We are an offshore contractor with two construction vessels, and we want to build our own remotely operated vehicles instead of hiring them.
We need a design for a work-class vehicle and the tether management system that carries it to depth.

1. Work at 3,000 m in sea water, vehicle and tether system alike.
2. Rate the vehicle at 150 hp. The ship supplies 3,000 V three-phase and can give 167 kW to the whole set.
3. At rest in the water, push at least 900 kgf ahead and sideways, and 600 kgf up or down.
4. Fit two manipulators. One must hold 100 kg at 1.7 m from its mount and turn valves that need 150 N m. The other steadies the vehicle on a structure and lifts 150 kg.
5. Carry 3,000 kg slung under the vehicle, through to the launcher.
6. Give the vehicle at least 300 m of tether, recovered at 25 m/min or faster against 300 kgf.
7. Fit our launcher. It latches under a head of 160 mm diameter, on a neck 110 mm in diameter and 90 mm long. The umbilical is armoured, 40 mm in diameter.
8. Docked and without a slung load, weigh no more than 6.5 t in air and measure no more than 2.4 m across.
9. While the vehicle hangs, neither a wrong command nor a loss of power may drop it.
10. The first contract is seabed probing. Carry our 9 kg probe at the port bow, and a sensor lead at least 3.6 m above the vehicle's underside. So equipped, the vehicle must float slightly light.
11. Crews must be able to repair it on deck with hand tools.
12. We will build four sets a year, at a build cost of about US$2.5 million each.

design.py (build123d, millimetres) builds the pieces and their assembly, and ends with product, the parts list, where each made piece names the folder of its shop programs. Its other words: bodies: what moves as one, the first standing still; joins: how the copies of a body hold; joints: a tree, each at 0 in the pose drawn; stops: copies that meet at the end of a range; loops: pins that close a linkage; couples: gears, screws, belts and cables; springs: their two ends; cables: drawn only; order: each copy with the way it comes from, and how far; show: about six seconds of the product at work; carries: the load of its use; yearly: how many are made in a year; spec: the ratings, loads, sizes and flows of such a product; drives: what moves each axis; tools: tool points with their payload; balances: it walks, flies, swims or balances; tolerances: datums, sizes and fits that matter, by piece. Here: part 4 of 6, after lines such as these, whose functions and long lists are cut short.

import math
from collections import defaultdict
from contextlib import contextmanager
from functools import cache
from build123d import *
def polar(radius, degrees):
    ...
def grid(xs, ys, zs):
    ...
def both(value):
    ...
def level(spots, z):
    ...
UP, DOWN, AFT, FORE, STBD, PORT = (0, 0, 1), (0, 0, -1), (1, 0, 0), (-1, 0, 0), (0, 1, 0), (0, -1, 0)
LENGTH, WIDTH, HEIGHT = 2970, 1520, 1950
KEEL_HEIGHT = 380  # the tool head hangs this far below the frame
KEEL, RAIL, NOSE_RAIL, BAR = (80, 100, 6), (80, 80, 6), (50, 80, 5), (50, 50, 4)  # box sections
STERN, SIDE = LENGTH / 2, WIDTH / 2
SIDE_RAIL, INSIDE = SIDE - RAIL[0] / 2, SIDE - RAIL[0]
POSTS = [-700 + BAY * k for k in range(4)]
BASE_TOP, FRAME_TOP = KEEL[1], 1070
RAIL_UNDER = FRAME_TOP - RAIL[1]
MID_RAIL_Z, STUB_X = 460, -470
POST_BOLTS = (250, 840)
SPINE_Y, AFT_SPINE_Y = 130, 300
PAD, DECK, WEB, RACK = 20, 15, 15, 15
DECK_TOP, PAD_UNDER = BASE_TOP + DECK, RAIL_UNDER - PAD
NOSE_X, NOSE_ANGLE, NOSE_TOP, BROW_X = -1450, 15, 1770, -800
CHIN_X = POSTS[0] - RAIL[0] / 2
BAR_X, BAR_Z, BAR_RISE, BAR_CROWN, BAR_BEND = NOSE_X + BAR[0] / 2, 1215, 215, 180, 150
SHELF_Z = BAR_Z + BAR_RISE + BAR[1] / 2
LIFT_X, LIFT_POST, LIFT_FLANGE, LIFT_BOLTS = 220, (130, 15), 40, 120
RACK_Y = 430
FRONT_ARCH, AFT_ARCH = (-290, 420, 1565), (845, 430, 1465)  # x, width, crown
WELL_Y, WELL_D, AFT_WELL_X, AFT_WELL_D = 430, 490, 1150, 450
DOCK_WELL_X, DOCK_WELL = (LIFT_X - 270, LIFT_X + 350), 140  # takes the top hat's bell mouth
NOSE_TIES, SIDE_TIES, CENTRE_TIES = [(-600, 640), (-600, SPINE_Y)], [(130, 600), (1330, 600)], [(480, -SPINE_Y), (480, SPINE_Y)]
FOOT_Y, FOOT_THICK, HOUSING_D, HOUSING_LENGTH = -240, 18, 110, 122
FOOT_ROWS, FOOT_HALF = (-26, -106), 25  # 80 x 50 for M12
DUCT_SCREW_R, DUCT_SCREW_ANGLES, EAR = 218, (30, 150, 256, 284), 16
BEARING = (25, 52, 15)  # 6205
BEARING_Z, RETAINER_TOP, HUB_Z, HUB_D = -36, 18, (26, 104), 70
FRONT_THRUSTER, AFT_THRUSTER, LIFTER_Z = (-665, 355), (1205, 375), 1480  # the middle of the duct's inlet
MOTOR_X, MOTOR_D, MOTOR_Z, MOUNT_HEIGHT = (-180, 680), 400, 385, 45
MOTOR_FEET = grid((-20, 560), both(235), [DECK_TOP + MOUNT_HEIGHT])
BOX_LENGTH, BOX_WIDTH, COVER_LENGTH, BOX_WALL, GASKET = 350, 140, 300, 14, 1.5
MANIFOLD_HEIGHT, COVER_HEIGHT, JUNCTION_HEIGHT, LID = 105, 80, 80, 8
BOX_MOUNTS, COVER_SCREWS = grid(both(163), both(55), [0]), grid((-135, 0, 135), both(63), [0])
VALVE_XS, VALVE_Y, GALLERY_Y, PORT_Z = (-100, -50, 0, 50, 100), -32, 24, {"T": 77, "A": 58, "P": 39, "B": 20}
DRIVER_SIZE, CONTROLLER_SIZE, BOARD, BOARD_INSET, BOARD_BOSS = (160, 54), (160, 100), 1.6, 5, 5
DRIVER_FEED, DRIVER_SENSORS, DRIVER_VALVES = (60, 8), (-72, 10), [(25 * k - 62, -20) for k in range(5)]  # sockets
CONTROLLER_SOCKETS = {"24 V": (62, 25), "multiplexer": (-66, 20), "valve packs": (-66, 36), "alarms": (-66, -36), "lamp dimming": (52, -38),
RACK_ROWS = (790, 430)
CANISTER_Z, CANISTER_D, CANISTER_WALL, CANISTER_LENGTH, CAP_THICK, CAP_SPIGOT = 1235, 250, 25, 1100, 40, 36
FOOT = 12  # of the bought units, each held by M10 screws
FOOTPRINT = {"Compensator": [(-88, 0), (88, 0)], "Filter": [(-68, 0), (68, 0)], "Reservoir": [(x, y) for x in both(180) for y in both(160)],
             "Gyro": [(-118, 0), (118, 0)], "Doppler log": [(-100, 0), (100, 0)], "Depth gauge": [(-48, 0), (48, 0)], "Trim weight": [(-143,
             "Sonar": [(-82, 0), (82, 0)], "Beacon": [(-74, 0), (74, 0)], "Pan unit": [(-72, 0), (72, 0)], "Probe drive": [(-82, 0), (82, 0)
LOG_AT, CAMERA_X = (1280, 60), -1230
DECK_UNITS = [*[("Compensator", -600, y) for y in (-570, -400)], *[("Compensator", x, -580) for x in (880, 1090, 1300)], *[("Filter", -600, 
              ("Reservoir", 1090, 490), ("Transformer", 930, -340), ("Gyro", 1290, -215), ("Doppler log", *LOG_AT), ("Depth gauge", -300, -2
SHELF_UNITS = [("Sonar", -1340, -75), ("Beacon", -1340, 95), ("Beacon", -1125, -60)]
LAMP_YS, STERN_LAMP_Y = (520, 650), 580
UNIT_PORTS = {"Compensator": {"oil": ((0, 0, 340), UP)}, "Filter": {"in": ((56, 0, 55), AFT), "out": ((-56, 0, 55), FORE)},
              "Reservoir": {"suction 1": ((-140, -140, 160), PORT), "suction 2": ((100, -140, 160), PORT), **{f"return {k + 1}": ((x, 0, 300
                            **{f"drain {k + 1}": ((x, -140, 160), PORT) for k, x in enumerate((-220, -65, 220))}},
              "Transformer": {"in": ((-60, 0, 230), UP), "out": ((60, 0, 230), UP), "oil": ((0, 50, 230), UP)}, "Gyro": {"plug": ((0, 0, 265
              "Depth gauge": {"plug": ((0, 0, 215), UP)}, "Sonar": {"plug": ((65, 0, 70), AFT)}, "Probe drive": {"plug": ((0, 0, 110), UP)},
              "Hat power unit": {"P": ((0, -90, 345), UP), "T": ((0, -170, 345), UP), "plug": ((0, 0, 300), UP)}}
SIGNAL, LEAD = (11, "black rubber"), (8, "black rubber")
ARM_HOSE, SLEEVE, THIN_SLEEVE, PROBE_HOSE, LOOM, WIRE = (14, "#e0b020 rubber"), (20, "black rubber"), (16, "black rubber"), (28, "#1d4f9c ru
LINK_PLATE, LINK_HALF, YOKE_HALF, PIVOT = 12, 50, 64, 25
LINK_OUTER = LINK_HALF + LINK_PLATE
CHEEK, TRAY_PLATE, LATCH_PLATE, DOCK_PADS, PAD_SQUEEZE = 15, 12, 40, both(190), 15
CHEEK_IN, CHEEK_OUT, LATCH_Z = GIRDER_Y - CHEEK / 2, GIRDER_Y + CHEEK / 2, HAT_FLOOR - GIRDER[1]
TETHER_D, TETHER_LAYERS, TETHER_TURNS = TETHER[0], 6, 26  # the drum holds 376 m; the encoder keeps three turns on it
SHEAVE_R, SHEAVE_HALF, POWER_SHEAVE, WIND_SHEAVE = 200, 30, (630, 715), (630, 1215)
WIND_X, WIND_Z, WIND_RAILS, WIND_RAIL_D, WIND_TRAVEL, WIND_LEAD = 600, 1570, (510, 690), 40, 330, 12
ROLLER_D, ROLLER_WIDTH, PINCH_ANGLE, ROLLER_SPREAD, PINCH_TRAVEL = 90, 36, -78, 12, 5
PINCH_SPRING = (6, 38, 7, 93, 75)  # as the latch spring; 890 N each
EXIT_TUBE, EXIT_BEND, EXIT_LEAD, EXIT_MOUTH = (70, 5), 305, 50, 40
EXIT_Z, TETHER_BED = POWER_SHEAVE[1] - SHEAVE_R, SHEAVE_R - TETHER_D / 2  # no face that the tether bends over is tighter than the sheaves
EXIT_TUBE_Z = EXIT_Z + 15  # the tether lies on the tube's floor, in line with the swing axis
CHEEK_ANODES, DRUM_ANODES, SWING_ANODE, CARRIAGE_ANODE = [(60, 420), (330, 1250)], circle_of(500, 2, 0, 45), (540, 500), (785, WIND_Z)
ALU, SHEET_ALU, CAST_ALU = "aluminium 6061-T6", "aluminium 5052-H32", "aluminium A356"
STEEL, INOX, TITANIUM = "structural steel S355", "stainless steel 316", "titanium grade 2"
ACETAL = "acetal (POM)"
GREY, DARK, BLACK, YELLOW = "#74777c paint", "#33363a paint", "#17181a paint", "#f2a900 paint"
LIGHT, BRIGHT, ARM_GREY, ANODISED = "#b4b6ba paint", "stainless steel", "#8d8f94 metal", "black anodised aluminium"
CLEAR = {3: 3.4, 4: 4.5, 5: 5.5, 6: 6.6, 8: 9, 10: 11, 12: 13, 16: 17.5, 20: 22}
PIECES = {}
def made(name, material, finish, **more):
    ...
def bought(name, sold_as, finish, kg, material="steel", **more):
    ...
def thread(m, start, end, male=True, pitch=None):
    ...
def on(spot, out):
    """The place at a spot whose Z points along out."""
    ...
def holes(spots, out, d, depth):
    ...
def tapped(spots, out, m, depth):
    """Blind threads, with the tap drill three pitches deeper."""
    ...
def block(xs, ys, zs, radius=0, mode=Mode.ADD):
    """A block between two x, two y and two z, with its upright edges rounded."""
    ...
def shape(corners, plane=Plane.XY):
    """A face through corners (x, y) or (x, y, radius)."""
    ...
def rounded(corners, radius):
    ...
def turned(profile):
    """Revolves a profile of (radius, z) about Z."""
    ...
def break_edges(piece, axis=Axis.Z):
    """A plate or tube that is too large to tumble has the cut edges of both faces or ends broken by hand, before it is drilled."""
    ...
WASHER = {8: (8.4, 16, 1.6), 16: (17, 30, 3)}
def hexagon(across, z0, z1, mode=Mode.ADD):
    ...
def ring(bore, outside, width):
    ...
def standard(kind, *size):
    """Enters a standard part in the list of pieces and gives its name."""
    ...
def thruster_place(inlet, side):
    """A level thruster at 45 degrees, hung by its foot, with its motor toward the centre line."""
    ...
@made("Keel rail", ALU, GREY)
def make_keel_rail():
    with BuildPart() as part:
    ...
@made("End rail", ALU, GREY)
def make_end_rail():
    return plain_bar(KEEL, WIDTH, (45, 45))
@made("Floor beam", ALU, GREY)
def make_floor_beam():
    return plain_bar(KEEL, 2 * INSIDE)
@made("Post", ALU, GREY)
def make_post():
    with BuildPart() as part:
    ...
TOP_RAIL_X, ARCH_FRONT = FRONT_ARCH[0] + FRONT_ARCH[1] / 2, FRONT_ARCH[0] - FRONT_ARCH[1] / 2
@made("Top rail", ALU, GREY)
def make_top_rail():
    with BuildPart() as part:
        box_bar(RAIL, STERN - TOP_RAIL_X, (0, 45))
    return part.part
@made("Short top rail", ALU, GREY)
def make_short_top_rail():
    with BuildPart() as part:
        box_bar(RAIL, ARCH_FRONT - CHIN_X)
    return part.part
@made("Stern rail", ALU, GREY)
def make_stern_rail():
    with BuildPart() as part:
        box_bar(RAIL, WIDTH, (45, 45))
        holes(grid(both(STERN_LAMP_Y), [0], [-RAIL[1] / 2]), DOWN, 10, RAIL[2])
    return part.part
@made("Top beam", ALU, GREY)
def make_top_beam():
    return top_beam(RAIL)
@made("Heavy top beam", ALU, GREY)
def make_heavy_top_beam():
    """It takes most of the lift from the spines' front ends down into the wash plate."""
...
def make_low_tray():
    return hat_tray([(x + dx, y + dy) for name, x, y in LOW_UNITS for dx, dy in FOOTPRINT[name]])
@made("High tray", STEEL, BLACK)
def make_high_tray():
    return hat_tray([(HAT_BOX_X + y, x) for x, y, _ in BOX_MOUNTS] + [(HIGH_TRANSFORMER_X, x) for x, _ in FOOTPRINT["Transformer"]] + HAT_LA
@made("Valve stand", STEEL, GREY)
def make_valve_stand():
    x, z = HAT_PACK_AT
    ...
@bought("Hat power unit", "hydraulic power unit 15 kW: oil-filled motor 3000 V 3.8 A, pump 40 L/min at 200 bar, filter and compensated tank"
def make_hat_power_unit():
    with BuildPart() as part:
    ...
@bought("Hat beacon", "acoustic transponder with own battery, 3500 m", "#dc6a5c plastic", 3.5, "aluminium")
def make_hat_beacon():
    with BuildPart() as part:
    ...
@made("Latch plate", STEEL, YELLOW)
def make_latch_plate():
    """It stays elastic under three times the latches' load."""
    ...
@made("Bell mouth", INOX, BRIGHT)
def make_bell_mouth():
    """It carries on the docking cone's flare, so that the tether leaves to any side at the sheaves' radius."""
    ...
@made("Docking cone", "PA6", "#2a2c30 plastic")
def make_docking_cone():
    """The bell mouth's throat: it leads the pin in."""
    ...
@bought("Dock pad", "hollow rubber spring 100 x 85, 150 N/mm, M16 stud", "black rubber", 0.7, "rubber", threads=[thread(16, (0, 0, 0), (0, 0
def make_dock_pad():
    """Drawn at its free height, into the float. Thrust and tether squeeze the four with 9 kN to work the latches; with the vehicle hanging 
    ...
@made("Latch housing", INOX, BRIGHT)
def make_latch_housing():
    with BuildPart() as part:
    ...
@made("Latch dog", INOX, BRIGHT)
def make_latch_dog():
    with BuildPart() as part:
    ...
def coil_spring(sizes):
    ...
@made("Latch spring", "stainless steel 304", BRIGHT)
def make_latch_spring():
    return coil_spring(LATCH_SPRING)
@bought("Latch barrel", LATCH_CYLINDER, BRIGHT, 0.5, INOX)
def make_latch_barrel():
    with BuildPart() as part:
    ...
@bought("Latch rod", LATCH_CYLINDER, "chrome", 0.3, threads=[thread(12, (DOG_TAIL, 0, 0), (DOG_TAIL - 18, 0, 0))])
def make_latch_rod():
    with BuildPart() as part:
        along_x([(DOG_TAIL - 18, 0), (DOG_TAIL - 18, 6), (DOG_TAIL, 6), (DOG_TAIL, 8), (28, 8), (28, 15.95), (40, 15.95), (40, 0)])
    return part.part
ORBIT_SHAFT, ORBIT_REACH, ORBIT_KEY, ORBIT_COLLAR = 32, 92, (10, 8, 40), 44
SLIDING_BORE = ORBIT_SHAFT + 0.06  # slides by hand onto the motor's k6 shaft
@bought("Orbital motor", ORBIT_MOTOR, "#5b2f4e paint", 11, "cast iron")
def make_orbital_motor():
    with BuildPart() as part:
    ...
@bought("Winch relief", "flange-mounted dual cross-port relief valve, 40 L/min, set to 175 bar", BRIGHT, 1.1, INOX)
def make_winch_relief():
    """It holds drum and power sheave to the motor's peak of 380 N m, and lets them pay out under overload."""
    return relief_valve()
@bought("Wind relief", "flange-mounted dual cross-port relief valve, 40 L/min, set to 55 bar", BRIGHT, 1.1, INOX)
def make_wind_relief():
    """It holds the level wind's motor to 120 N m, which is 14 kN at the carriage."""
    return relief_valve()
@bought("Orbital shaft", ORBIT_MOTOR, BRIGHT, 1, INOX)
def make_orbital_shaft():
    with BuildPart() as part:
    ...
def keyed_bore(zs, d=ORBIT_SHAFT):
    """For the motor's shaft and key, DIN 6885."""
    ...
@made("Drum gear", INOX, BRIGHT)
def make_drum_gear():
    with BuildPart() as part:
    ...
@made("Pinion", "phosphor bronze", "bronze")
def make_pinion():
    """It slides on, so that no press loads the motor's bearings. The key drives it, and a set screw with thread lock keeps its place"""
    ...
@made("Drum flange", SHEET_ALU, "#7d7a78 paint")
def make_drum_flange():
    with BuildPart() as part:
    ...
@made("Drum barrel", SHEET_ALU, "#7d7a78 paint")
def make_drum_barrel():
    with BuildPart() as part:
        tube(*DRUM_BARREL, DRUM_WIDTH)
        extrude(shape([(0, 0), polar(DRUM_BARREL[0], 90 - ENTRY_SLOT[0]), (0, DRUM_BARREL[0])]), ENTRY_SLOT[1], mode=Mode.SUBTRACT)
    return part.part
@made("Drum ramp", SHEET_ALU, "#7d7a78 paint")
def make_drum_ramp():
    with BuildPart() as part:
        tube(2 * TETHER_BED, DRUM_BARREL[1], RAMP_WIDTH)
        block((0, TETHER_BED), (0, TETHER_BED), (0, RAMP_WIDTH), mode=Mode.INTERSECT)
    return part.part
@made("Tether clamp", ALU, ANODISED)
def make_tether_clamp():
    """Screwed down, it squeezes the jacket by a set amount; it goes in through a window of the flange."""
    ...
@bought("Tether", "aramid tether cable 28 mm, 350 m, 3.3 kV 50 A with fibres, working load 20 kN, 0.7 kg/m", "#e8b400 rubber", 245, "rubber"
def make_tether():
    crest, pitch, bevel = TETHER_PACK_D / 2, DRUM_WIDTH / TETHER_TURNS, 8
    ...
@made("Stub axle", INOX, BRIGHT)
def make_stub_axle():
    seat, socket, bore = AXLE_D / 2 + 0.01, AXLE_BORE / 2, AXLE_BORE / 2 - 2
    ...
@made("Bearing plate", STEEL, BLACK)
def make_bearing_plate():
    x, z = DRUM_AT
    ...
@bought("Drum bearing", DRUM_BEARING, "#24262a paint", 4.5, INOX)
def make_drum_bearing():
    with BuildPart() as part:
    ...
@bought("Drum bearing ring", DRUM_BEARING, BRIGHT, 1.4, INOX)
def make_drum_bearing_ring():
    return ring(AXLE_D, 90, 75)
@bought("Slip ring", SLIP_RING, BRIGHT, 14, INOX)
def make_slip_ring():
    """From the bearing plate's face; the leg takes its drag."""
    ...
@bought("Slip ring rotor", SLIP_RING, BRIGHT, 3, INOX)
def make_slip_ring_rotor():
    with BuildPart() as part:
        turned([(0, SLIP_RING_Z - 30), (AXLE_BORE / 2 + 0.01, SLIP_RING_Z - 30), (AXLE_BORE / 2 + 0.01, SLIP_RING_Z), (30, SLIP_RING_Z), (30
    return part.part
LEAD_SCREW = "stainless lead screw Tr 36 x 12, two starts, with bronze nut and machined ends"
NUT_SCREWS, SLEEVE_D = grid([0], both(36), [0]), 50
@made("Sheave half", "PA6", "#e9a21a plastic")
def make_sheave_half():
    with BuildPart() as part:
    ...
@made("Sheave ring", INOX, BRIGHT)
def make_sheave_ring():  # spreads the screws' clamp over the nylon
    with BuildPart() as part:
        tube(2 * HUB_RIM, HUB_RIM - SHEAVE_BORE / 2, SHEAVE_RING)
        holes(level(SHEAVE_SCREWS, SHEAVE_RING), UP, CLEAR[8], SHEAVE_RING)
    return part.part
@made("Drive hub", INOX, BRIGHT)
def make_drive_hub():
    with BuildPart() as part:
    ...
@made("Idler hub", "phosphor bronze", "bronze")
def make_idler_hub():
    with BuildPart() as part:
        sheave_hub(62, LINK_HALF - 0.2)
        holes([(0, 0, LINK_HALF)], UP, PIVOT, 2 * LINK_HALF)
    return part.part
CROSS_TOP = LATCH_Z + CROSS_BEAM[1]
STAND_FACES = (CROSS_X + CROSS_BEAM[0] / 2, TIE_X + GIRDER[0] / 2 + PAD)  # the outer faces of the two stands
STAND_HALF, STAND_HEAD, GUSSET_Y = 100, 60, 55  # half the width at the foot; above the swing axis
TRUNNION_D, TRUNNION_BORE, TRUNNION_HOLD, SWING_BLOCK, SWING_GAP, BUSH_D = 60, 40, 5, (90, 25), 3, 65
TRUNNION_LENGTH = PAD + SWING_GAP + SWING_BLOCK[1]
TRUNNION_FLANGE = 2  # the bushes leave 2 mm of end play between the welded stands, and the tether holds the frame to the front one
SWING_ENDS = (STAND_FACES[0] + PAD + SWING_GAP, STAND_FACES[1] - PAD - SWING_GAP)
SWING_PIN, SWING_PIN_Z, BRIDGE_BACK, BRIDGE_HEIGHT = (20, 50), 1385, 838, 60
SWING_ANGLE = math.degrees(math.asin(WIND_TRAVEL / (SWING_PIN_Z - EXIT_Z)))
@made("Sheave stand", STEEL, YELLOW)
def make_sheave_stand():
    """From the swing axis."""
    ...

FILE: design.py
@made("Stand gusset", STEEL, YELLOW)
def make_stand_gusset():  # with the tube bracket they box in the front stand, which takes the tether's pull
    with BuildPart() as part:
        block((EXIT_BEND + EXIT_LEAD, STAND_FACES[0]), (CROSS_TOP, EXIT_Z + 20), (0, CHEEK))
        break_edges(part)
    return part.part


@made("Trunnion", INOX, BRIGHT)
def make_trunnion():  # the tether runs through the front one
    bore, seat = TRUNNION_BORE / 2, TRUNNION_D / 2 - 0.03
    with BuildPart() as part:
        turned([(bore + 3, 0), (seat - 1, 0), (seat, 1), (seat, TRUNNION_LENGTH - 1), (seat - 1, TRUNNION_LENGTH), (bore + 3, TRUNNION_LENGTH), (bore, TRUNNION_LENGTH - 5), (bore, 5)])
        holes([(0, TRUNNION_D / 2, PAD / 2)], STBD, 8.2, TRUNNION_D / 2)
    return part.part


@bought("Trunnion bush", "flanged composite bush 60 x 65 x 25, flange 80 x 2", "bronze", 0.12, "bronze")
def make_trunnion_bush():
    bore = TRUNNION_D / 2 + 0.03
    with BuildPart() as part:
        turned([(bore, -SWING_BLOCK[1]), (BUSH_D / 2, -SWING_BLOCK[1]), (BUSH_D / 2, 0), (40, 0), (40, TRUNNION_FLANGE), (bore, TRUNNION_FLANGE)])
    return part.part


SWING_WINDOWS = [[(515, 800), (780, 800), (565, 1075)], [(785, 870), (785, 1130), (582, 1130)]]


@made("Swing plate", STEEL, YELLOW)
def make_swing_plate():
    (front, back), (x, z), top = SWING_ENDS, POWER_SHEAVE, SWING_PIN_Z + BRIDGE_HEIGHT / 2 + 5
    outline = [(front, EXIT_Z - 55, 15), (640, 265, 30), (back, 300, 30), (back, 1250, 100), (BRIDGE_BACK, 1330, 100), (BRIDGE_BACK, top, 4), (770, top, 30), (555, 1270, 80), (front, EXIT_Z + 65, 60)]
    with BuildPart() as part:
        extrude(shape(outline), LINK_PLATE)
        for corners in SWING_WINDOWS:
            extrude(shape(rounded(corners, 18)), LINK_PLATE, mode=Mode.SUBTRACT)
        break_edges(part)
        holes([(x, z, LINK_PLATE)], UP, ORBIT_PILOT + 0.4, LINK_PLATE)
        holes([(x + dx, z + dz, LINK_PLATE) for dx, dz, _ in ORBIT_SCREWS], UP, 10, LINK_PLATE)
        holes([(*WIND_SHEAVE, LINK_PLATE)], UP, PIVOT, LINK_PLATE)
        holes([(*SWING_ANODE, LINK_PLATE)], UP, 12, LINK_PLATE)
    return part.part

def swing_bar(height, thick, d, spots=((0, 0),)):
    """A plate that is welded between the swing plates."""
    with BuildPart() as part:
        block(both(LINK_HALF), both(height / 2), (0, thick))
        holes(level(spots, thick), UP, d, thick)
    return part.part


@made("Swing block", STEEL, YELLOW)
def make_swing_block():
    return swing_bar(*SWING_BLOCK, BUSH_D)


@made("Swing bridge", STEEL, YELLOW)
def make_swing_bridge():
    return swing_bar(BRIDGE_HEIGHT, SWING_BLOCK[1], SWING_PIN[0])


# Two springs press the rollers' cradle toward the power sheave. It is drawn on its stop, 1 mm into the tether, which lifts it off
ROLLER_Z, ROLLER_X = polar(SHEAVE_R + TETHER_D / 2 - 1 + ROLLER_D / 2, ROLLER_SPREAD)
CRADLE_GAP, CRADLE_HALF, CRADLE_BASE = ROLLER_WIDTH / 2 + 0.5, 31.5, (50, 70)  # the base from the rollers' axles
SHOULDER_D, ROD_X, GUIDE_FLANGE, GUIDE_SEAT_D = 16, 40, 7, 22
SPRING_BAR_Z = CRADLE_BASE[1] + PINCH_SPRING[4] + GUIDE_FLANGE


@made("Spring bar", STEEL, YELLOW)
def make_spring_bar():
    return swing_bar(2 * ROD_X + 50, CHEEK, GUIDE_SEAT_D, [(0, y) for y in both(ROD_X)])


@made("Spring guide", ACETAL, "black plastic")
def make_spring_guide():
    """It guides the rod and the spring, and its nose is the cradle's stop."""
    bore, seat, nose = SHOULDER_D / 2 + 0.15, GUIDE_SEAT_D / 2 + 0.04, PINCH_TRAVEL - PINCH_SPRING[4] - GUIDE_FLANGE
    with BuildPart() as part:
        turned([(bore, CHEEK - 1), (seat - 0.5, CHEEK - 1), (seat, CHEEK - 2), (seat, 0), (20, 0), (20, -GUIDE_FLANGE), (12.5, -GUIDE_FLANGE), (12.5, nose + 1), (11.5, nose), (bore, nose)])
    return part.part


@made("Pinch spring", "stainless steel 304", BRIGHT)
def make_pinch_spring():
    return coil_spring(PINCH_SPRING)


@made("Cradle", ALU, ANODISED)
def make_cradle():
    with BuildPart() as part:
        block(both(80), both(CRADLE_HALF), (-20, CRADLE_BASE[1]), 5)
        block(both(80), both(CRADLE_GAP), (-20, CRADLE_BASE[0]), mode=Mode.SUBTRACT)
        holes(grid(both(ROLLER_X), [CRADLE_HALF], [0]), STBD, SHOULDER_D, CRADLE_HALF)
        holes(grid(both(ROLLER_X), [-CRADLE_HALF], [0]), PORT, 12, CRADLE_HALF)
        holes(grid(both(ROD_X), [0], [CRADLE_BASE[1]]), UP, 12, CRADLE_BASE[1] - CRADLE_BASE[0])
    return part.part


@made("Roller", "PA6", "#2a2c30 plastic")
def make_roller():
    bore, rim, half = SHOULDER_D / 2 + 0.15, ROLLER_D / 2, ROLLER_WIDTH / 2
    with BuildPart() as part:
        turned([(bore, -half), (rim - 2, -half), (rim, 2 - half), (rim, half - 2), (rim - 2, half), (bore, half)])
    return part.part


SHOULDER_THREAD = [thread(12, (0, 0, 0), (0, 0, -18))]
ROLLER_PIN, GUIDE_ROD = CRADLE_GAP + CRADLE_HALF, PINCH_SPRING[4] + GUIDE_FLANGE + CHEEK + WASHER[SHOULDER_D][2]


def shoulder_screw(length):
    """From its shoulder."""
    shank = SHOULDER_D / 2 - 0.02
    with BuildPart() as part:
        turned([(0, -18), (6, -18), (6, 0), (shank, 0), (shank, length), (12, length), (12, length + 11), (0, length + 11)])
        hexagon(8, length + 5, length + 11, Mode.SUBTRACT)
    return part.part


@bought("Roller pin", "stainless shoulder screw ISO 7379 16 x 50, M12", BRIGHT, 0.13, INOX, threads=SHOULDER_THREAD)
def make_roller_pin():
    return shoulder_screw(ROLLER_PIN)


@bought("Guide rod", "stainless shoulder screw ISO 7379 16 x 100, M12", BRIGHT, 0.21, INOX, threads=SHOULDER_THREAD)
def make_guide_rod():
    return shoulder_screw(GUIDE_ROD)


@made("Exit tube", STEEL, YELLOW)
def make_exit_tube():
    with BuildPart() as part:
        with BuildLine():
            CenterArc((0, -EXIT_BEND), EXIT_BEND, 90, 90)
            Line((0, 0), (EXIT_LEAD, 0))
        with BuildSketch(Plane.YZ.offset(EXIT_LEAD)):
            Circle(EXIT_TUBE[0] / 2)
            Circle(EXIT_TUBE[0] / 2 - EXIT_TUBE[1], mode=Mode.SUBTRACT)
        sweep()
    return part.part


@made("Exit mouth", STEEL, YELLOW)
def make_exit_mouth():
    """It flares the tube's end toward the bell mouth"""
    outside, bore = EXIT_TUBE[0] / 2, EXIT_TUBE[0] / 2 - EXIT_TUBE[1]
    lip = bore + TETHER_BED - math.sqrt(TETHER_BED ** 2 - EXIT_MOUTH ** 2)
    with BuildPart() as part:
        with BuildSketch(Plane.XZ) as wall:
            with BuildLine():
                RadiusArc((bore, 0), (lip, -EXIT_MOUTH), -TETHER_BED)
                Polyline((lip, -EXIT_MOUTH), (outside + 8, -EXIT_MOUTH), (outside + 8, -16), (outside, -8), (outside, 0), (bore, 0))
            make_face()
            fillet(wall.vertices().sort_by_distance((lip, -EXIT_MOUTH, 0))[0], 5)
        revolve(axis=Axis.Z)
    return part.part


@made("Tube bracket", STEEL, YELLOW)
def make_tube_bracket():
    with BuildPart() as part:
        extrude(shape([(-STAND_HALF, CROSS_TOP), (STAND_HALF, CROSS_TOP), (68, EXIT_TUBE_Z + 55, 20), (-68, EXIT_TUBE_Z + 55, 20)]), CHEEK)
        break_edges(part)
        holes([(0, EXIT_TUBE_Z, CHEEK)], UP, EXIT_TUBE[0], CHEEK)
    return part.part


@made("Wind rail", INOX, BRIGHT)
def make_wind_rail():
    with BuildPart() as part:
        Cylinder(WIND_RAIL_D / 2, 2 * CHEEK_IN)
        for end in (-1, 1):
            tapped([(0, 0, end * CHEEK_IN)], (0, 0, end), 12, 26)
    return part.part


FORK_FRONT, CARRIAGE_HALF = BRIDGE_BACK + 4, 58
FORK_SCREWS = [(FORK_FRONT + PAD / 2, WIND_Z + z) for z in both(32)]


@made("Carriage side", ALU, YELLOW)
def make_carriage_side():
    with BuildPart() as part:
        block((WIND_RAILS[0] - 48, FORK_FRONT + PAD + 6), [WIND_Z + z for z in both(CARRIAGE_HALF)], (0, LINK_PLATE), 15)
        break_edges(part)
        holes(grid(WIND_RAILS, [WIND_Z], [LINK_PLATE]), UP, SLEEVE_D + 0.2, LINK_PLATE)
        holes([(WIND_X, WIND_Z, LINK_PLATE)], UP, 52, LINK_PLATE)
        holes([(WIND_X, WIND_Z + dz, LINK_PLATE) for _, dz, _ in NUT_SCREWS], UP, CLEAR[8], LINK_PLATE)
        holes(level(FORK_SCREWS, LINK_PLATE), UP, CLEAR[10], LINK_PLATE)
        holes([(*CARRIAGE_ANODE, LINK_PLATE)], UP, 12, LINK_PLATE)
    return part.part


@made("Swing fork", ALU, ANODISED)
def make_swing_fork():
    """The swing frame's pin sinks in its slot toward both ends of the travel"""
    sink, (under, top) = (SWING_PIN_Z - EXIT_Z) * (1 - math.cos(math.radians(SWING_ANGLE))), [WIND_Z + z for z in both(CARRIAGE_HALF)]
    tip = round(SWING_PIN_Z - sink - 30)
    with BuildPart() as part:
        extrude(shape([(-LINK_HALF, top), (-LINK_HALF, under), (-30, tip, 20), (30, tip, 20), (LINK_HALF, under), (LINK_HALF, top)]), PAD)
        break_edges(part)
        with BuildSketch(), Locations((0, SWING_PIN_Z - round(sink) / 2)):
            SlotCenterToCenter(round(sink) + 6, SWING_PIN[0] + 0.4, rotation=90)
        extrude(amount=PAD, mode=Mode.SUBTRACT)
        for side in (-1, 1):
            tapped([(side * LINK_HALF, z, PAD / 2) for _, z in FORK_SCREWS], (side, 0, 0), 10, 26)
    return part.part


@made("Guide sleeve", "phosphor bronze", "bronze")
def make_guide_sleeve():
    bore, seat = WIND_RAIL_D / 2 + 0.05, SLEEVE_D / 2 - 0.03
    half = [(bore + 0.5, LINK_OUTER - 0.5), (seat - 0.5, LINK_OUTER - 0.5), (seat, LINK_OUTER - 1), (seat, LINK_HALF), (29, LINK_HALF)]
    with BuildPart() as part:
        turned([(bore, LINK_OUTER - 1), *half, *[(radius, -z) for radius, z in half[::-1]], (bore, 1 - LINK_OUTER)])
    return part.part


STOP_LENGTH = CHEEK_IN - WIND_TRAVEL - LINK_OUTER


@made("Rail stop", ACETAL, "black plastic")
def make_rail_stop():
    return ring(WIND_RAIL_D - 0.08, 60, STOP_LENGTH)


# The far end takes the screw's thrust both ways, between two collars that an M16 screw clamps on the journal; the motor's keyed shaft floats in the near end.
THRUST_D, THRUST_COLLAR, THRUST_JOURNAL, THRUST_WALL, END_FLOAT, LOCK_WASHER = 64, 10, 35, 28, 0.1, (17, 25.4, 3)  # 2200 mm2 a face: 7 MPa at 15 kN
THRUST_SLEEVE = THRUST_COLLAR + THRUST_WALL + 2 * END_FLOAT
SLEEVE_END = CHEEK + 1  # from the cheek's outer face
SCREW_JOURNAL = 2 * CHEEK_OUT - SLEEVE_END - THRUST_SLEEVE


@bought("Lead screw", LEAD_SCREW, BRIGHT, 7.5, INOX)
def make_lead_screw():
    """From the motor's face."""
    start, end = CHEEK + 2, SCREW_JOURNAL + THRUST_SLEEVE - 1
    with BuildPart() as part:
        turned([(0, start), (25, start), (25, ORBIT_REACH + 8), (18, ORBIT_REACH + 8), (18, SCREW_JOURNAL), (PIVOT / 2 - 0.03, SCREW_JOURNAL), (PIVOT / 2 - 0.03, end), (0, end)])
        keyed_bore((start, ORBIT_REACH + 2), SLIDING_BORE)
        holes([(0, 0, end)], UP, 16, 30)
    return part.part


@bought("Lead nut", LEAD_SCREW, "bronze", 4.5, "bronze")
def make_lead_nut():
    with BuildPart() as part:
        Cylinder(45, 2 * LINK_HALF)
        Cylinder(18.05, 2 * LINK_HALF, mode=Mode.SUBTRACT)
        for end in (-1, 1):
            holes(level(NUT_SCREWS, end * LINK_HALF), (0, 0, end), 8, 18)
    return part.part


BEARING_REACH = SLEEVE_END + END_FLOAT + THRUST_WALL


@made("Screw bearing", "phosphor bronze", "bronze")
def make_screw_bearing():
    bore, room, floor = THRUST_JOURNAL / 2, THRUST_D / 2 + 1, BEARING_REACH - THRUST_WALL
    with BuildPart() as part:
        turned([(room, -ORBIT_FLANGE), (76, -ORBIT_FLANGE, 0.5), (76, 0, 0.5), (ORBIT_PILOT / 2, 0), (ORBIT_PILOT / 2, BEARING_REACH - 1), (ORBIT_PILOT / 2 - 1, BEARING_REACH),
                (bore + 1, BEARING_REACH), (bore, BEARING_REACH - 1), (bore, floor), (room, floor)])
        holes(ORBIT_SCREWS, UP, CLEAR[10], ORBIT_FLANGE)
    return part.part


@made("Thrust sleeve", INOX, BRIGHT)
def make_thrust_sleeve():
    bore, journal = PIVOT / 2, THRUST_JOURNAL / 2 - 0.04
    with BuildPart() as part:
        turned([(bore + 0.5, 0), (THRUST_D / 2, 0), (THRUST_D / 2, THRUST_COLLAR), (journal, THRUST_COLLAR), (journal, THRUST_SLEEVE - 0.5), (journal - 0.5, THRUST_SLEEVE), (bore, THRUST_SLEEVE), (bore, 0.5)])
    return part.part


@made("Thrust cap", INOX, BRIGHT)
def make_thrust_cap():
    return ring(CLEAR[16], THRUST_D, THRUST_COLLAR)


@bought("Lock washer", "wedge-locking washer pair M16", BRIGHT, 0.007, INOX)
def make_lock_washer():
    return ring(*LOCK_WASHER)


# ---------------------------------------------------------------- putting it together
AT, BODIES, JOINS, JOINTS, DRIVES, LOOPS, STOPS, COUPLES, SPRINGS, TOOLS = defaultdict(list), defaultdict(list), *([] for _ in range(8))
STEPS, CABLES, PORTS, LINKS = [[]], [], {}, {}
HERE, FREE = Location(), 0

class Site:
    """A frame of reference on a body. What is put there is entered with its place, its body, its joins and its step in the order of assembly."""

    def __init__(self, frame, body):
        self.frame, self.body = frame, body

    def at(self, place=HERE, body=None):
        return Site(self.frame * place, body or self.body)

    def point(self, spot=(0, 0, 0)):
        return [round(value, 4) for value in (self.frame * Pos(*spot)).position]

    def way(self, direction):
        return [round(value, 6) for value in (self.frame * Pos(*direction)).position - self.frame.position]

    def add(self, name, place=HERE, **joins):
        AT[name].append(self.frame * place)
        copy = f"{name}-{len(AT[name])}"
        BODIES[self.body].append(copy)
        JOINS.extend([copy, other, kind] for kind, others in joins.items() for other in ([others] if isinstance(others, str) else others))
        return copy

    def step(self, copies, way, travel):
        """way: the direction the copies come from, a list of moves outward, or a word for what is formed in place."""
        if isinstance(way, str):
            STEPS[-1].append({"put": copies, "in_place": way})
        elif isinstance(way, list):
            STEPS[-1].append({"put": copies, "path": [self.way(move) for move in way]})
        else:
            STEPS[-1].append({"put": copies, "from": self.way(way), "travel": travel})

    def put(self, name, place=HERE, way=UP, travel=150, **joins):
        copy = self.add(name, place, **joins)
        self.step([copy], way, travel)
        return copy

    def several(self, name, spots, out, travel=60, singly=False, then=None, **joins):
        """Copies that come in along their axes, together or singly. then: a further move on the way out."""
        copies = [self.add(name, on(spot, out), **joins) for spot in spots]
        for batch in [[copy] for copy in copies] if singly else [copies]:
            self.step(batch, [tuple(Vector(out) * travel), then] if then else out, travel)
        return copies

    def screws(self, m, length, spots, out, into=None, grip=0, kind="Screw", travel=0, **way):
        """Screws whose heads bear at the spots. into: a bought unit that has the threads, grip below the heads."""
        if into:
            self.threads(into, m, [Vector(spot) - Vector(out) * grip for spot in spots], out, length - grip + 3)
        return self.several(standard(kind, m, length), spots, out, travel or length + 3, **way)

    def bolts(self, m, length, spots, out, grip, **way):
        """Through a box section they are tightened to 6 kN only, and locked with compound."""
        self.screws(m, length, spots, out)
        self.several(standard("Nut", m), [Vector(spot) - Vector(out) * grip for spot in spots], tuple(-Vector(out)), length - grip + 3, **way)

    def threads(self, copy, m, spots, out, depth):
        name, number = copy.rsplit("-", 1)
        own = Site(AT[name][int(number) - 1].inverse() * self.frame, self.body)
        listed = PIECES[name].setdefault("threads", [])
        for spot in spots:
            entry = thread(m, own.point(spot), own.point(Vector(spot) - Vector(out) * depth), male=False)
            if all(math.dist(entry["from"], known["from"]) > 0.1 for known in listed):
                listed.append(entry)

    def port(self, name, spot, out):
        """Where a cable or hose leaves a unit."""
        PORTS[name] = self, Vector(spot), Vector(out)

    @contextmanager
    def group(self, name, way=UP, travel=300, **more):
        """What is put inside is built aside first."""
        STEPS.append([])
        yield
        steps = STEPS.pop()
        STEPS[-1].append({"group": name, "steps": steps})
        self.step([f"@{name}"], way, travel)
        STEPS[-1][-1].update(more)

    def joint(self, name, kind, place=HERE, axis=UP, span=None, **more):
        """A new body, named as its joint, that moves on this one."""
        site = LINKS[name] = self.at(place, name)
        JOINTS.append({"name": name, "type": kind, "on": self.body, "moves": name, "at": site.point(), "axis": site.way(axis), **({"range": list(span)} if span else {}), **more})
        return site


def drive(site, by, rated, peak, speed, **more):
    DRIVES.append({"joint": site.body, "by": by, "rated": rated, "peak": peak, "speed": speed, **more})


VANE_BAR, TOOL_BAR = 207, 205


def vane_torques(torque):
    """Rated and peak torque, on the tool pump's supply, of a vane actuator that gives this torque at 207 bar."""
    stall = 10 * math.floor(torque * TOOL_BAR / VANE_BAR / 10)
    return stall, stall


def unit(site, name, moving, moving_name, place=HERE, moving_place=HERE, way=UP, travel=150, **joins):
    """The fixed and the moving part of a bought unit, put in one step."""
    pair = [site.add(name, place, **joins), moving.add(moving_name, moving_place)]
    site.step(pair, way, travel)
    return pair


def lay(line, site, *course):
    """A cable or hose round corners (x, y, z) or (x, y, z, radius). A site among them is the frame and the body of those that follow.
    Bends are as wide as there is room for, up to 8 diameters; one without a radius that passes to another body is a free loop.
    With FREE for the radius, the line hangs loose from the point before to the point after."""
    corners = []
    for entry in course:
        if isinstance(entry, Site):
            site = entry
        else:
            corners.append((site.body, Vector(site.point(tuple(entry)[:3])), *tuple(entry)[3:]))
    legs = [after[1] - before[1] for before, after in zip(corners, corners[1:])]
    turns = [0, *[math.tan(math.radians(come.get_angle(go) / 2)) for come, go in zip(legs, legs[1:])], 0]
    through = [(*corners[0], legs[0])]
    for k, (body, spot, *given) in enumerate(corners[1:-1], 1):
        if given == [FREE]:
            continue
        come, go, onward = legs[k - 1].normalized(), legs[k].normalized(), body if given or corners[k + 1][2:] == (FREE,) else corners[k + 1][0]
        if turns[k] < 0.001:
            through.append((body, spot, come))
            continue
        room = 0.95 * min(legs[k - 1].length / (turns[k - 1] + turns[k]), legs[k].length / (turns[k] + turns[k + 1]))
        radius = given[0] if given else room if onward != body else min(room, 8 * line[0])
        start, inward, sweep = spot - come * radius * turns[k], (go - come * go.dot(come)).normalized(), come.get_angle(go)
        steps = math.ceil(sweep / 32) if onward == body else 1
        for step in range(steps + 1):
            cos, sin = polar(1, sweep * step / steps)
            through.append((onward if step else body, start + (come * sin + inward * (1 - cos)) * radius, come * cos + inward * sin))
    through.append((*corners[-1], legs[-1]))
    CABLES.append({"d": line[0], "finish": line[1], "through": [[body, [round(value, 2) for value in spot], [round(value, 4) for value in way.normalized()]] for body, spot, way in through]})


def connect(line, start, lead, *course):
    """From port to port. lead: the length to the first corner, or FREE. course: corners in the vehicle's frame unless a site says otherwise,
    the length from the last corner to the far port, and that port. Lines that share a port part at a tee or a moulded splice."""
    (near, first, out), (far, last, back) = PORTS[start], PORTS[course[-1]]
    corner = (*(first + out * 300), FREE) if lead == FREE else first + out * lead
    lay(line, near, first, corner, Site(vehicle.frame, near.body), *course[:-2], far, last + back * course[-2], last)


UPRIGHT, ACROSS, FLIP = Rot(0, -90, 0), Rot(0, 0, 90), Rot(180, 0, 0)
ON_EDGE = Rot(90, 0, 0)  # a plate's x, y become x, z, and its thickness runs to port
ATHWART = Plane.YZ.location  # a plate's x, y become y, z, and its thickness runs aft
vehicle = Site(Pos(0, 0, KEEL_HEIGHT), "vehicle")


def lifter_place(x, y):
    """An upright thruster; its foot looks toward the centre line, or to starboard if it stands on it."""
    return Pos(x, y, LIFTER_Z) * Rot(0, 0, 0 if y > 0 else 180)


def weld_lifter_bracket(lifter, spine):
    face = vehicle.at(lifter * Pos(0, FOOT_Y, RAIL_UNDER - LIFTER_Z))
    plate = face.put("Lifter bracket", ON_EDGE, weld=spine)
    for x in both(LIFTER_RIB_X):
        face.put("Lifter rib", Pos(x - LIFTER_RIB / 2, 0, 0) * ATHWART, weld=plate)


def weld_frame():
    v, top_z = vehicle, RAIL_UNDER + RAIL[1] / 2
    keel = {side: v.put("Keel rail", Pos(0, side * SIDE_RAIL, BASE_TOP / 2) * Rot(0, 0, 90 + side * 90)) for side in (-1, 1)}
    ends = [v.put("End rail", Pos(end * POSTS[3], 0, BASE_TOP / 2) * Rot(0, 0, end * 90), weld=keel.values()) for end in (-1, 1)]
    floor = [v.put("Floor beam", Pos(x, 0, BASE_TOP / 2) * ACROSS, weld=keel.values()) for x in POSTS[:3]]
    posts = {(k, side): v.put("Post", Pos(x, side * SIDE_RAIL, (RAIL_UNDER + BASE_TOP) / 2) * UPRIGHT, weld=keel[side]) for k, x in enumerate(POSTS) for side in (-1, 1)}
    for x in POSTS[1:3]:
        for side in (-1, 1):
            v.put("Sling lug", Pos(x - PAD / 2, side * SIDE_RAIL, 0) * ATHWART, DOWN, weld=keel[side])
    deck = v.put("Deck", Pos(0, 0, BASE_TOP), travel=1000, weld=[*floor, ends[1]])
    v.put("Front deck", Pos(0, 0, BASE_TOP), FORE, 800, weld=[*keel.values(), ends[0]])
    stub = v.put("Stub post", Pos(STUB_X, -SIDE_RAIL, BASE_TOP + STUB_LENGTH / 2) * UPRIGHT, PORT, weld=keel[-1])
    for k in (0, 2):
        v.put("Bay rail", Pos(bay_middle(k), -SIDE_RAIL, MID_RAIL_Z), PORT, weld=[posts[k, -1], posts[k + 1, -1], *([stub] if k == 0 else [])])
    webs = [v.put(name, Pos(POSTS[k] - WEB / 2, 0, RAIL_UNDER) * ATHWART, travel=500, weld=[posts[k, -1], posts[k, 1]]) for k, name in ((1, "Wash plate"), (2, "Lift web"))]
    for side in (-1, 1):
        v.put("Rack", Pos(bay_middle(1), side * RACK_Y + RACK / 2, DECK_TOP) * ON_EDGE, travel=900, weld=[deck, *webs])
    rails = {side: v.put("Top rail", Pos((STERN + TOP_RAIL_X) / 2, side * SIDE_RAIL, top_z) * Rot(90 + side * 90, 0, 0), weld=[posts[k, side] for k in (1, 2, 3)]) for side in (-1, 1)}
    shorts = {side: v.put("Short top rail", Pos((ARCH_FRONT + CHIN_X) / 2, side * SIDE_RAIL, top_z), weld=posts[0, side]) for side in (-1, 1)}
    beams = [v.put(name, Pos(POSTS[k], 0, top_z) * ACROSS, weld=[*(rails if k else shorts).values(), *webs[k - 1:k]]) for k, name in enumerate(("Top beam", "Heavy top beam", "Top beam"))]
    beams.append(v.put("Stern rail", Pos(POSTS[3], 0, top_z) * ACROSS, weld=rails.values()))
    spines, noses = {}, []
    for side in (-1, 1):
        for k, (name, y) in enumerate((("Front spine", SPINE_Y), ("Lift spine", SPINE_Y), ("Bay rail", AFT_SPINE_Y))):
            spines[k, side] = v.put(name, Pos(bay_middle(k), side * y, top_z), weld=beams[k:k + 2])
        under = Pos(0, 0, PAD_UNDER) if side > 0 else Pos(0, 0, RAIL_UNDER) * FLIP
        v.put("Front pad", under, DOWN, weld=[beams[0], spines[0, side]])
        v.put("Aft pad", under, DOWN, weld=[rails[side], spines[2, side]])
        v.put("Tie gusset", under, DOWN, 20, weld=[rails[side], posts[1, side]])
        weld_lifter_bracket(lifter_place(FRONT_ARCH[0], side * WELL_Y), spines[0, side])
        drop = NOSE_RAIL[0] / 2 / math.cos(math.radians(NOSE_ANGLE))
        place = Pos(CHIN_X - NOSE_RAIL_RUN / 2, side * SIDE_RAIL, FRAME_TOP + NOSE_RAIL_RUN / 2 * NOSE_SLOPE - drop) * Rot(0, NOSE_ANGLE, 0) * Rot(-90, 0, 0)
        noses.append(v.put("Nose rail", place, FORE, weld=shorts[side]))
    weld_lifter_bracket(lifter_place(AFT_WELL_X, 0), spines[2, 1])
    bar = v.put("Lamp bar", Pos(BAR_X, 0, BAR_Z) * ATHWART, FORE, weld=noses)
    v.put("Sensor shelf", Pos(0, 0, SHELF_Z), weld=bar)
    for side in (-1, 1):
        v.put("Saddle", Pos(AFT_ARCH[0], side * (AFT_SPINE_Y + 20) + PAD / 2, CANISTER_Z) * ON_EDGE, weld=spines[2, side])
    post = v.at(Pos(LIFT_X, 0, 0))
    with post.group("lift post"):  # TIG welded
        flange = post.put("Lift flange", Pos(0, 0, FRAME_TOP))
        column = post.put("Lift post", Pos(0, 0, LIFT_FLANGE_TOP), weld=flange)
        post.put("Docking pin", Pos(0, 0, HEIGHT), weld=column)
        post.put("Pin head", Pos(0, 0, HEIGHT))
        post.several(standard("Set screw", 8, 30), [(PIN_THREAD[0] / 2 - PIN_LOCK_SEAT + 30, 0, HEIGHT + PIN_LOCK)], AFT, 45)
    seats = grid(both(LIFT_BOLTS), both(SPINE_Y), [RAIL_UNDER + LIFT_SEAT])
    post.several("Wedge washer", seats, DOWN, 450)
    post.screws(20, 100, level(seats, seats[0][2] - WEDGE_WASHER[2]), DOWN, travel=450)
    socket = post.at(Pos(0, 0, FRAME_TOP - SOCKET_FLANGE))
    with socket.group("tether termination", DOWN, 200):
        socket.put("Tether socket")
        socket.put("Tether potting", way="poured")
    socket.put("Socket cap", Pos(0, 0, -SOCKET_CAP), DOWN)
    socket.screws(10, 40, level(SOCKET_SCREWS, -SOCKET_CAP), DOWN, travel=150)
    post.put("Bend restrictor", Pos(0, 0, HEIGHT), travel=40)
    socket.port("tether core", (0, 0, TETHER_CONE[2]), DOWN)


def fit_thruster(name, place, way):
    t = vehicle.at(place)
    rotor = t.joint(name, "hinge")
    with t.group(name, way):
        pedestal = t.put("Pedestal")
        inner = [unit(t, "Bearing outer", rotor, "Bearing inner", *[Pos(0, 0, BEARING_Z + k * BEARING[2])] * 2, travel=60, press=pedestal)[1] for k in (0, 1)]
        shaft = rotor.put("Propeller shaft", way=DOWN, travel=270, press=inner)
        rotor.put(standard("O ring", 25, 1.5), Pos(0, 0, SEAL_Z + SLEEVE_RECESS / 2), travel=160)
        rotor.put("Seal sleeve", travel=160)
        t.put(standard("O ring", 52, 2), Pos(0, 0, -0.8), travel=160)
        with t.group(f"{name} seals", travel=160):
            retainer = t.put("Seal retainer")
            t.put("Sea seal", Pos(0, 0, 7), DOWN, 30, press=retainer)
            t.put("Oil seal", HERE, DOWN, 30, press=retainer)
        t.screws(6, 30, level(RETAINER_SCREWS, RETAINER_TOP), UP)
        rotor.put("Key", Pos(0, 0, HUB_MIDDLE), AFT, 20, press=shaft)
        rotor.put("Propeller")
        rotor.put("Propeller washer", Pos(0, 0, HUB_Z[1]))
        rotor.put(standard("Nut", 20), Pos(0, 0, HUB_Z[1] + 3))
        rotor.put("Nose cap", Pos(0, 0, HUB_Z[1]))
        t.several("Bleed plug", [Vector(OIL_PORTS[1][0]) + AFT], FORE, 20)
        t.several("Thruster nipple", [OIL_PORTS[0][0]], AFT, 20)
        t.put(standard("O ring", 60, 2), Pos(0, 0, 0.8 - HOUSING_LENGTH), DOWN, 30)
        drive(rotor, unit(t, "Thruster motor", rotor, "Thruster motor shaft", way=DOWN), 140, 150, 6000)  # the peak is at the pump's 220 bar
        t.screws(8, 30, level(MOTOR_SCREWS, -HOUSING_LENGTH - 16), DOWN, singly=True)
        t.put("Duct", travel=220)
        t.screws(8, 35, level(DUCT_SCREWS, -EAR), DOWN)
    for x in both(FOOT_HALF):
        t.screws(12, 35, grid([x], [FOOT_Y + FOOT_THICK], FOOT_ROWS), STBD, travel=65, singly=True, then=(4 * x, 0, -60))
    for line, spot in zip("AB", MOTOR_PORTS):
        t.at(MOTOR_TAIL_PLACE).port(f"{name} {line}", spot, UP)
    t.port(f"{name} drain", MOTOR_DRAIN, AFT)
    t.port(f"{name} oil", Vector(OIL_PORTS[0][0]) + Vector(AFT) * NIPPLE_LENGTH, AFT)


def fit_thrusters():
    sites = {}
    for side, hand in ((-1, "port"), (1, "starboard")):
        sites[f"front {hand} thruster"] = thruster_place(FRONT_THRUSTER, side), [(0, 30, 0), (0, 0, -300)]
        sites[f"aft {hand} thruster"] = thruster_place(AFT_THRUSTER, side), [(0, 30, 0), (0, 0, -300)]
        sites[f"{hand} lifter"] = lifter_place(FRONT_ARCH[0], side * WELL_Y), UP
    sites["aft lifter"] = lifter_place(AFT_WELL_X, 0), UP
    for name, site in sites.items():
        fit_thruster(name, *site)
    return list(sites)


def fit_floats():
    top = vehicle.at(Pos(0, 0, FRAME_TOP))
    for skin, core in (("Centre float", "Centre foam"), ("Port float", "Port foam"), ("Starboard float", "Starboard foam"), ("Port nose", "Port nose foam"), ("Starboard nose", "Starboard nose foam")):
        with top.group(skin.lower(), travel=1100):
            top.put(skin)
            top.put(core, way="poured")
    long_ties = [(x, side * y) for x, y in NOSE_TIES + SIDE_TIES for side in (-1, 1)]
    vehicle.several(standard("Rod", 16, 1000), level(long_ties, PAD_UNDER + 1002), UP, 1010)
    vehicle.several(standard("Rod", 16, 780), level(CENTRE_TIES, FRAME_TOP + 780), UP, 910)
    seats = level(long_ties, HEIGHT) + level(CENTRE_TIES, HEIGHT - DOCK_WELL)
    vehicle.several("Float washer", seats, UP)
    vehicle.several(standard("Nut", 16), [(x, y, z + 6) for x, y, z in seats], UP)


def bolt_down(site, name, x, y, way=UP, travel=30, **screw_way):
    """A bought unit on a tapped plate."""
    here = site.at(Pos(x, y, 0))
    copy = here.put(name, way=way, travel=travel)
    here.screws(10, 25, level(FOOTPRINT[name], FOOT), UP, **screw_way)
    for port, mouth in UNIT_PORTS.get(name, {}).items():
        here.port(f"{copy} {port}", *mouth)


def fit_anodes(site, spots, out):
    site.several("Anode", spots, out, 20)
    site.screws(12, 35, [Vector(spot) + Vector(out) * 25 for spot in spots], out)


def fit_lamp(site, travel):
    site.port(site.put("Lamp", way=DOWN, travel=travel), (85, 0, -70), AFT)


def close_box(site, top, name, height):
    site.put("Gasket", Pos(0, 0, top))
    cover = site.at(Pos(0, 0, top + GASKET))
    cover.put(name)
    cover.screws(6, {COVER_HEIGHT: 90, LID: 20}[height], level(COVER_SCREWS, height), UP)
    return cover


def fit_valve_pack(site, name, *spare):
    top, inlets = MANIFOLD_HEIGHT, [(-x, y, z) for x, y, z in GALLERIES]
    with site.group(name, UP):
        site.put("Manifold")
        site.several("Valve", grid(VALVE_XS, [VALVE_Y], [top]), UP, 100)
        site.several("Plug", GALLERIES, AFT, 20)
        site.several("Cross plug", CROSS_WAYS, STBD, 20)
        site.several("Trunk adaptor", inlets, FORE, 20)
        locked = ("A5",) if name == "hat pack" else ()  # the latches' opening line
        site.several("Port adaptor", [spot for port, spot in WORK_PORTS.items() if port not in spare + locked], PORT, 20)
        if locked:
            site.several("Dog lock", [WORK_PORTS[port] for port in locked], PORT, 20)
        if spare:
            site.several("Port plug", [WORK_PORTS[port] for port in spare], PORT, 20)
        site.put("Valve driver", Pos(*DRIVER_AT, top + BOARD_BOSS))
        site.screws(3, 8, board_holes(DRIVER_SIZE, DRIVER_AT, top + BOARD_BOSS + BOARD), UP)
        cover = close_box(site, top, "Valve cover", COVER_HEIGHT)
        cover.several("Connector", [COVER_PORT], AFT, 20)
        cover.several("Box nipple", [(-COVER_PORT[0], *COVER_PORT[1:])], FORE, 20)
        cover.several("Bleed plug", COVER_BLEEDS, UP, 20)
    site.screws(10, 120, level(BOX_MOUNTS, top), UP)
    for port, (x, y, z) in WORK_PORTS.items():
        site.port(f"{name} {port}", (x, y - (LOCK_LENGTH if port in locked else ADAPTOR_LENGTH), z), PORT)
    for line, (x, y, z) in zip("PT", inlets):
        site.port(f"{name} {line}", (x - ADAPTOR_LENGTH, y, z), FORE)
    x, y, z = COVER_PORT
    cover.port(f"{name} plug", (x + CONNECTOR_LENGTH, y, z), AFT)
    cover.port(f"{name} oil", (-x - NIPPLE_LENGTH, y, z), FORE)
    board = site.at(Pos(*DRIVER_AT, top + BOARD_BOSS + BOARD))
    lay(LOOM, cover, (x - BOX_WALL, y, z), board, (*DRIVER_FEED, 33), (*DRIVER_FEED, 0))
    if name == "hat pack":  # the latches' six switches
        lay(LOOM, cover, (x - BOX_WALL, y + 6, z), board, (DRIVER_FEED[0], DRIVER_SENSORS[1] + 8, 45), (*DRIVER_SENSORS, 45), (*DRIVER_SENSORS, 0))
    for x, socket in zip(VALVE_XS, DRIVER_VALVES):
        coil = Vector(x - DRIVER_AT[0], VALVE_Y - DRIVER_AT[1], 25)
        lay(WIRE, board, (*socket, 0), (*socket, 25), coil + (Vector(*socket, 25) - coil).normalized() * 20)


def fit_junction_box(site, name, signal):
    """Ports 1 to 4 are for 3000 V; one that is spare has a blind plug. signal: the connector in the end wall."""
    with site.group(name, UP):
        site.put("Junction box")
        site.put("Terminal block", Pos(0, *TERMINAL_SCREWS[0][1:]))
        site.screws(5, 16, level(TERMINAL_SCREWS, JUNCTION_FLOOR + 8), UP)
        site.several("Penetrator", POWER_PORTS, PORT, 20)
        site.several(signal, [SIGNAL_PORT], AFT, 20)
        site.several("Box nipple", [OIL_PORT], STBD, 20)
        site.several("Bleed plug", [BOX_BLEED], STBD, 20)
        close_box(site, JUNCTION_HEIGHT, "Junction lid", LID)
    site.screws(10, 95, level(BOX_MOUNTS, JUNCTION_HEIGHT), UP)
    site.port(f"{name} oil", Vector(OIL_PORT) + Vector(STBD) * NIPPLE_LENGTH, STBD)
    for k, (x, y, z) in enumerate(POWER_PORTS, 1):
        site.port(f"{name} {k}", (x, y - PENETRATOR_LENGTH, z), PORT)
        lay(LEAD, site, (x, y + BOX_WALL, z), (x, y + 28, z), (0.75 * x, -14, z - 6), (0.75 * x, 0, z - 6))
    x, y, z = SIGNAL_PORT
    site.port(f"{name} signal", (x + CONNECTOR_LENGTH, y, z), AFT)
    lay(LOOM, site, (x - BOX_WALL, y, z), (122, y, z), (122, 22, z - 8), (92, 22, z - 8))


def fit_power_unit():
    mounts = vehicle.several("Motor mount", level(MOTOR_FEET, DECK_TOP), UP, 20)
    motor = vehicle.at(Pos(MOTOR_MIDDLE, 0, MOTOR_Z))
    with motor.group("power unit", [(0, 0, 10), (-2600, 0, 0)]):
        case = motor.put("Main motor")
        for name, x, turn, (size, length) in (("Main pump", MOTOR_X[1], 0, MAIN_PUMP), ("Tool pump", MOTOR_X[0], 180, TOOL_PUMP)):
            end = vehicle.at(Pos(x, 0, MOTOR_Z) * Rot(0, 0, turn))
            end.put(name, way=AFT)
            end.port(f"{name} suction", (length - 100, size, 45 - size), STBD)
            end.port(f"{name} drain", (length - 30, size, size - 45), STBD)
            for k, along in enumerate((135, length - 55), 1):
                end.port(f"{name} P{k}", (along, 0, size + OUTLET_BLOCK), UP)
            end.several("Pump relief", [relief_seat(size)], UP)
            end.port(f"{name} relief", (PUMP_RELIEF_X, 40, size + OUTLET_BLOCK / 2), STBD)
            end.screws(16, 45, [(22, y, z) for _, y, z in PUMP_SCREWS], AFT, case, 22)
    for name, spot, out in (("power", (-90, 0, 230), FORE), ("sensors", (90, 30, 230), AFT), ("oil", (90, -30, 230), AFT)):
        motor.port(f"Main motor {name}", spot, out)
    vehicle.threads(mounts[0], 12, MOTOR_FEET[:1], UP, 20)
    vehicle.screws(12, 40, level(MOTOR_FEET, MOTOR_FEET[0][2] + 25), UP)


def rack_site(side, row):
    """On the outer face of a rack; the upper packs have their ports up, the lower ones down."""
    return vehicle.at(Plane((bay_middle(1), side * (RACK_Y + RACK / 2), RACK_ROWS[row]), x_dir=(side * (1 - 2 * row), 0, 0), z_dir=(0, side, 0)).location)


def wire_canister(cap, tray, board):
    """Connector 1 brings 230 V and 2 the fibre; 3 to 7 each take 24 V from the supply. Their signals go to the controller's sockets or the multiplexer's channels."""
    supply, inner = SUPPLY_X - 100, BOX_WALL - CAP_THICK - CAP_SPIGOT
    ends = {name: (CONTROLLER_X + x, y, TRAY_THICK + BOARD_BOSS + BOARD) for name, (x, y) in CONTROLLER_SOCKETS.items()}
    ends |= {name: (MULTIPLEXER_X + x, y, TRAY_THICK + 35) for name, x, y in (("fibre", -35, 20), ("navigation", -12, -38), ("video and sonar", 12, 5), ("arm", 35, -22))}
    signals = [(), ("fibre",), ("valve packs",), ("navigation", "alarms"), ("lamp dimming",), ("video and sonar", "pan and tilt"), ("arm",)]
    for k, ((x, y, z), names) in enumerate(zip(CAP_PORTS, signals), 1):
        cap.port(f"canister {k}", (x, y, z + CONNECTOR_LENGTH), UP)
        height = y - TRAY_Y
        if "fibre" not in names:
            lay(LOOM, tray, (inner, -x, height - 4), (8, -x, height - 4), (supply - 16, -0.6 * x, height / 2 + 8), (supply, -0.6 * x, height / 2 + 8))
        for name, y in zip(names, both(3)):
            over = 80 + 5 * list(ends).index(name) - 5
            lay(LOOM, tray, (inner, y - x, height + 3), (8, y - x, height + 3), (supply - 12, y - 0.7 * x, over), (*ends[name][:2], over), ends[name])
    lay(LOOM, tray, (SUPPLY_X + 100, 0, 25), (MULTIPLEXER_X - 50, 0, 25))
    for spot, socket in (((SUPPLY_X + 100, 45, 55), "24 V"), ((MULTIPLEXER_X + 50, 20, 34), "multiplexer")):
        lay(LOOM, tray, spot, board, (*CONTROLLER_SOCKETS[socket], spot[2] - 10), (*CONTROLLER_SOCKETS[socket], 0))


def fit_canister():
    canister = vehicle.at(Plane((AFT_ARCH[0], -CANISTER_LENGTH / 2, CANISTER_Z), x_dir=FORE, z_dir=STBD).location)
    blind, wired = canister.at(FLIP), canister.at(Pos(0, 0, CANISTER_LENGTH))
    tray = wired.at(Plane((0, TRAY_Y, -CAP_SPIGOT), x_dir=DOWN, z_dir=STBD).location)
    with canister.group("canister", STBD, 800):
        shell = canister.put("Canister", Pos(0, 0, END_RING))
        for end in (blind, wired):
            end.put("End ring", weld=shell)
        with blind.group("blind cap"):
            blind.put("Blind cap")
            for z in GROOVE_ZS:
                blind.put(standard("O ring", 192, 5), Pos(0, 0, z), DOWN, 40)
        with wired.group("electronics", UP, 650):
            wired.put("Connector cap")
            for z in GROOVE_ZS:
                wired.put(standard("O ring", 192, 5), Pos(0, 0, z), DOWN, 40)
            for k, spot in enumerate(CAP_PORTS, 1):
                wired.several("Fibre connector" if k == 2 else "Connector", [spot], UP, 20)
            tray.put("Tray", way=AFT)
            wired.screws(8, 16, level(TRAY_SCREWS, -CAP_SPIGOT - TRAY_THICK), DOWN)
            for name, x, spots in (("Power supply", SUPPLY_X, SUPPLY_SCREWS), ("Multiplexer", MULTIPLEXER_X, MULTIPLEXER_SCREWS)):
                seat = tray.at(Pos(x, 0, TRAY_THICK))
                seat.put(name)
                seat.screws(4, 8, spots, UP)
            board = tray.at(Pos(CONTROLLER_X, 0, TRAY_THICK + BOARD_BOSS))
            board.several("Spacer", board_holes(CONTROLLER_SIZE, z=-BOARD_BOSS), UP)
            board.put("Controller")
            board.screws(3, 12, board_holes(CONTROLLER_SIZE, z=BOARD), UP)
        for cap in (blind, wired):
            cap.screws(8, 55, level(CAP_SCREWS, CAP_THICK), UP)
    for side in (-1, 1):
        saddle = vehicle.at(Pos(AFT_ARCH[0], side * (AFT_SPINE_Y + 20) + PAD / 2, CANISTER_Z) * ON_EDGE)
        saddle.put("Saddle cap", way=STBD, clamp="Canister-1")
        saddle.screws(10, 60, grid(both(SADDLE_SCREW), [SADDLE_EAR], [PAD / 2]), STBD)
    wire_canister(wired, tray, board.at(Pos(0, 0, BOARD)))


def fit_equipment():
    fit_power_unit()
    for side in (-1, 1):
        spots = [(x, side * INSIDE, POST_BOLTS[0]) for x in POSTS[1:3]]
        vehicle.several("Anode", spots, (0, -side, 0), 20)
        vehicle.bolts(12, 120, [(x, side * SIDE, z) for x, _, z in spots], (0, side, 0), RAIL[0] + 25)
    for name, x, y in DECK_UNITS:
        bolt_down(vehicle.at(Pos(0, 0, DECK_TOP)), name, x, y, travel=120, singly=True)
    fit_valve_pack(rack_site(-1, 0), "port pack", "A5", "B5")
    fit_valve_pack(rack_site(1, 0), "starboard pack", "A1", "B1", "A4", "B4")
    fit_valve_pack(rack_site(-1, 1), "tool pack")
    fit_junction_box(rack_site(1, 1), "termination box", "Fibre connector")


def fit_sensors():
    for name, x, y in SHELF_UNITS:
        bolt_down(vehicle.at(Pos(0, 0, SHELF_Z + DECK)), name, x, y)
    mount = vehicle.at(Pos(CAMERA_X, 0, SHELF_Z) * FLIP)
    pan = mount.joint("camera pan", "hinge", span=both(90))
    tilt = pan.joint("camera tilt", "hinge", Pos(0, 0, TILT_DROP), STBD, both(60))
    parts = [mount.add("Pan unit"), pan.add("Tilt head"), tilt.add("Camera")]
    mount.step(parts, UP, 100)
    mount.screws(10, 25, level(FOOTPRINT["Pan unit"], FOOT), UP)
    mount.port("Pan unit plug", (0, 55, 55), STBD)
    drive(pan, parts[:2], 30, 45, 30)
    drive(tilt, parts[1:], 30, 45, 30)
    for side in (-1, 1):
        for y in LAMP_YS:
            fit_lamp(vehicle.at(Pos(BAR_X, side * y, BAR_Z - BAR[1] / 2)), 20)
        fit_lamp(vehicle.at(Pos(POSTS[3], side * STERN_LAMP_Y, RAIL_UNDER) * Rot(0, 0, 180)), 20)
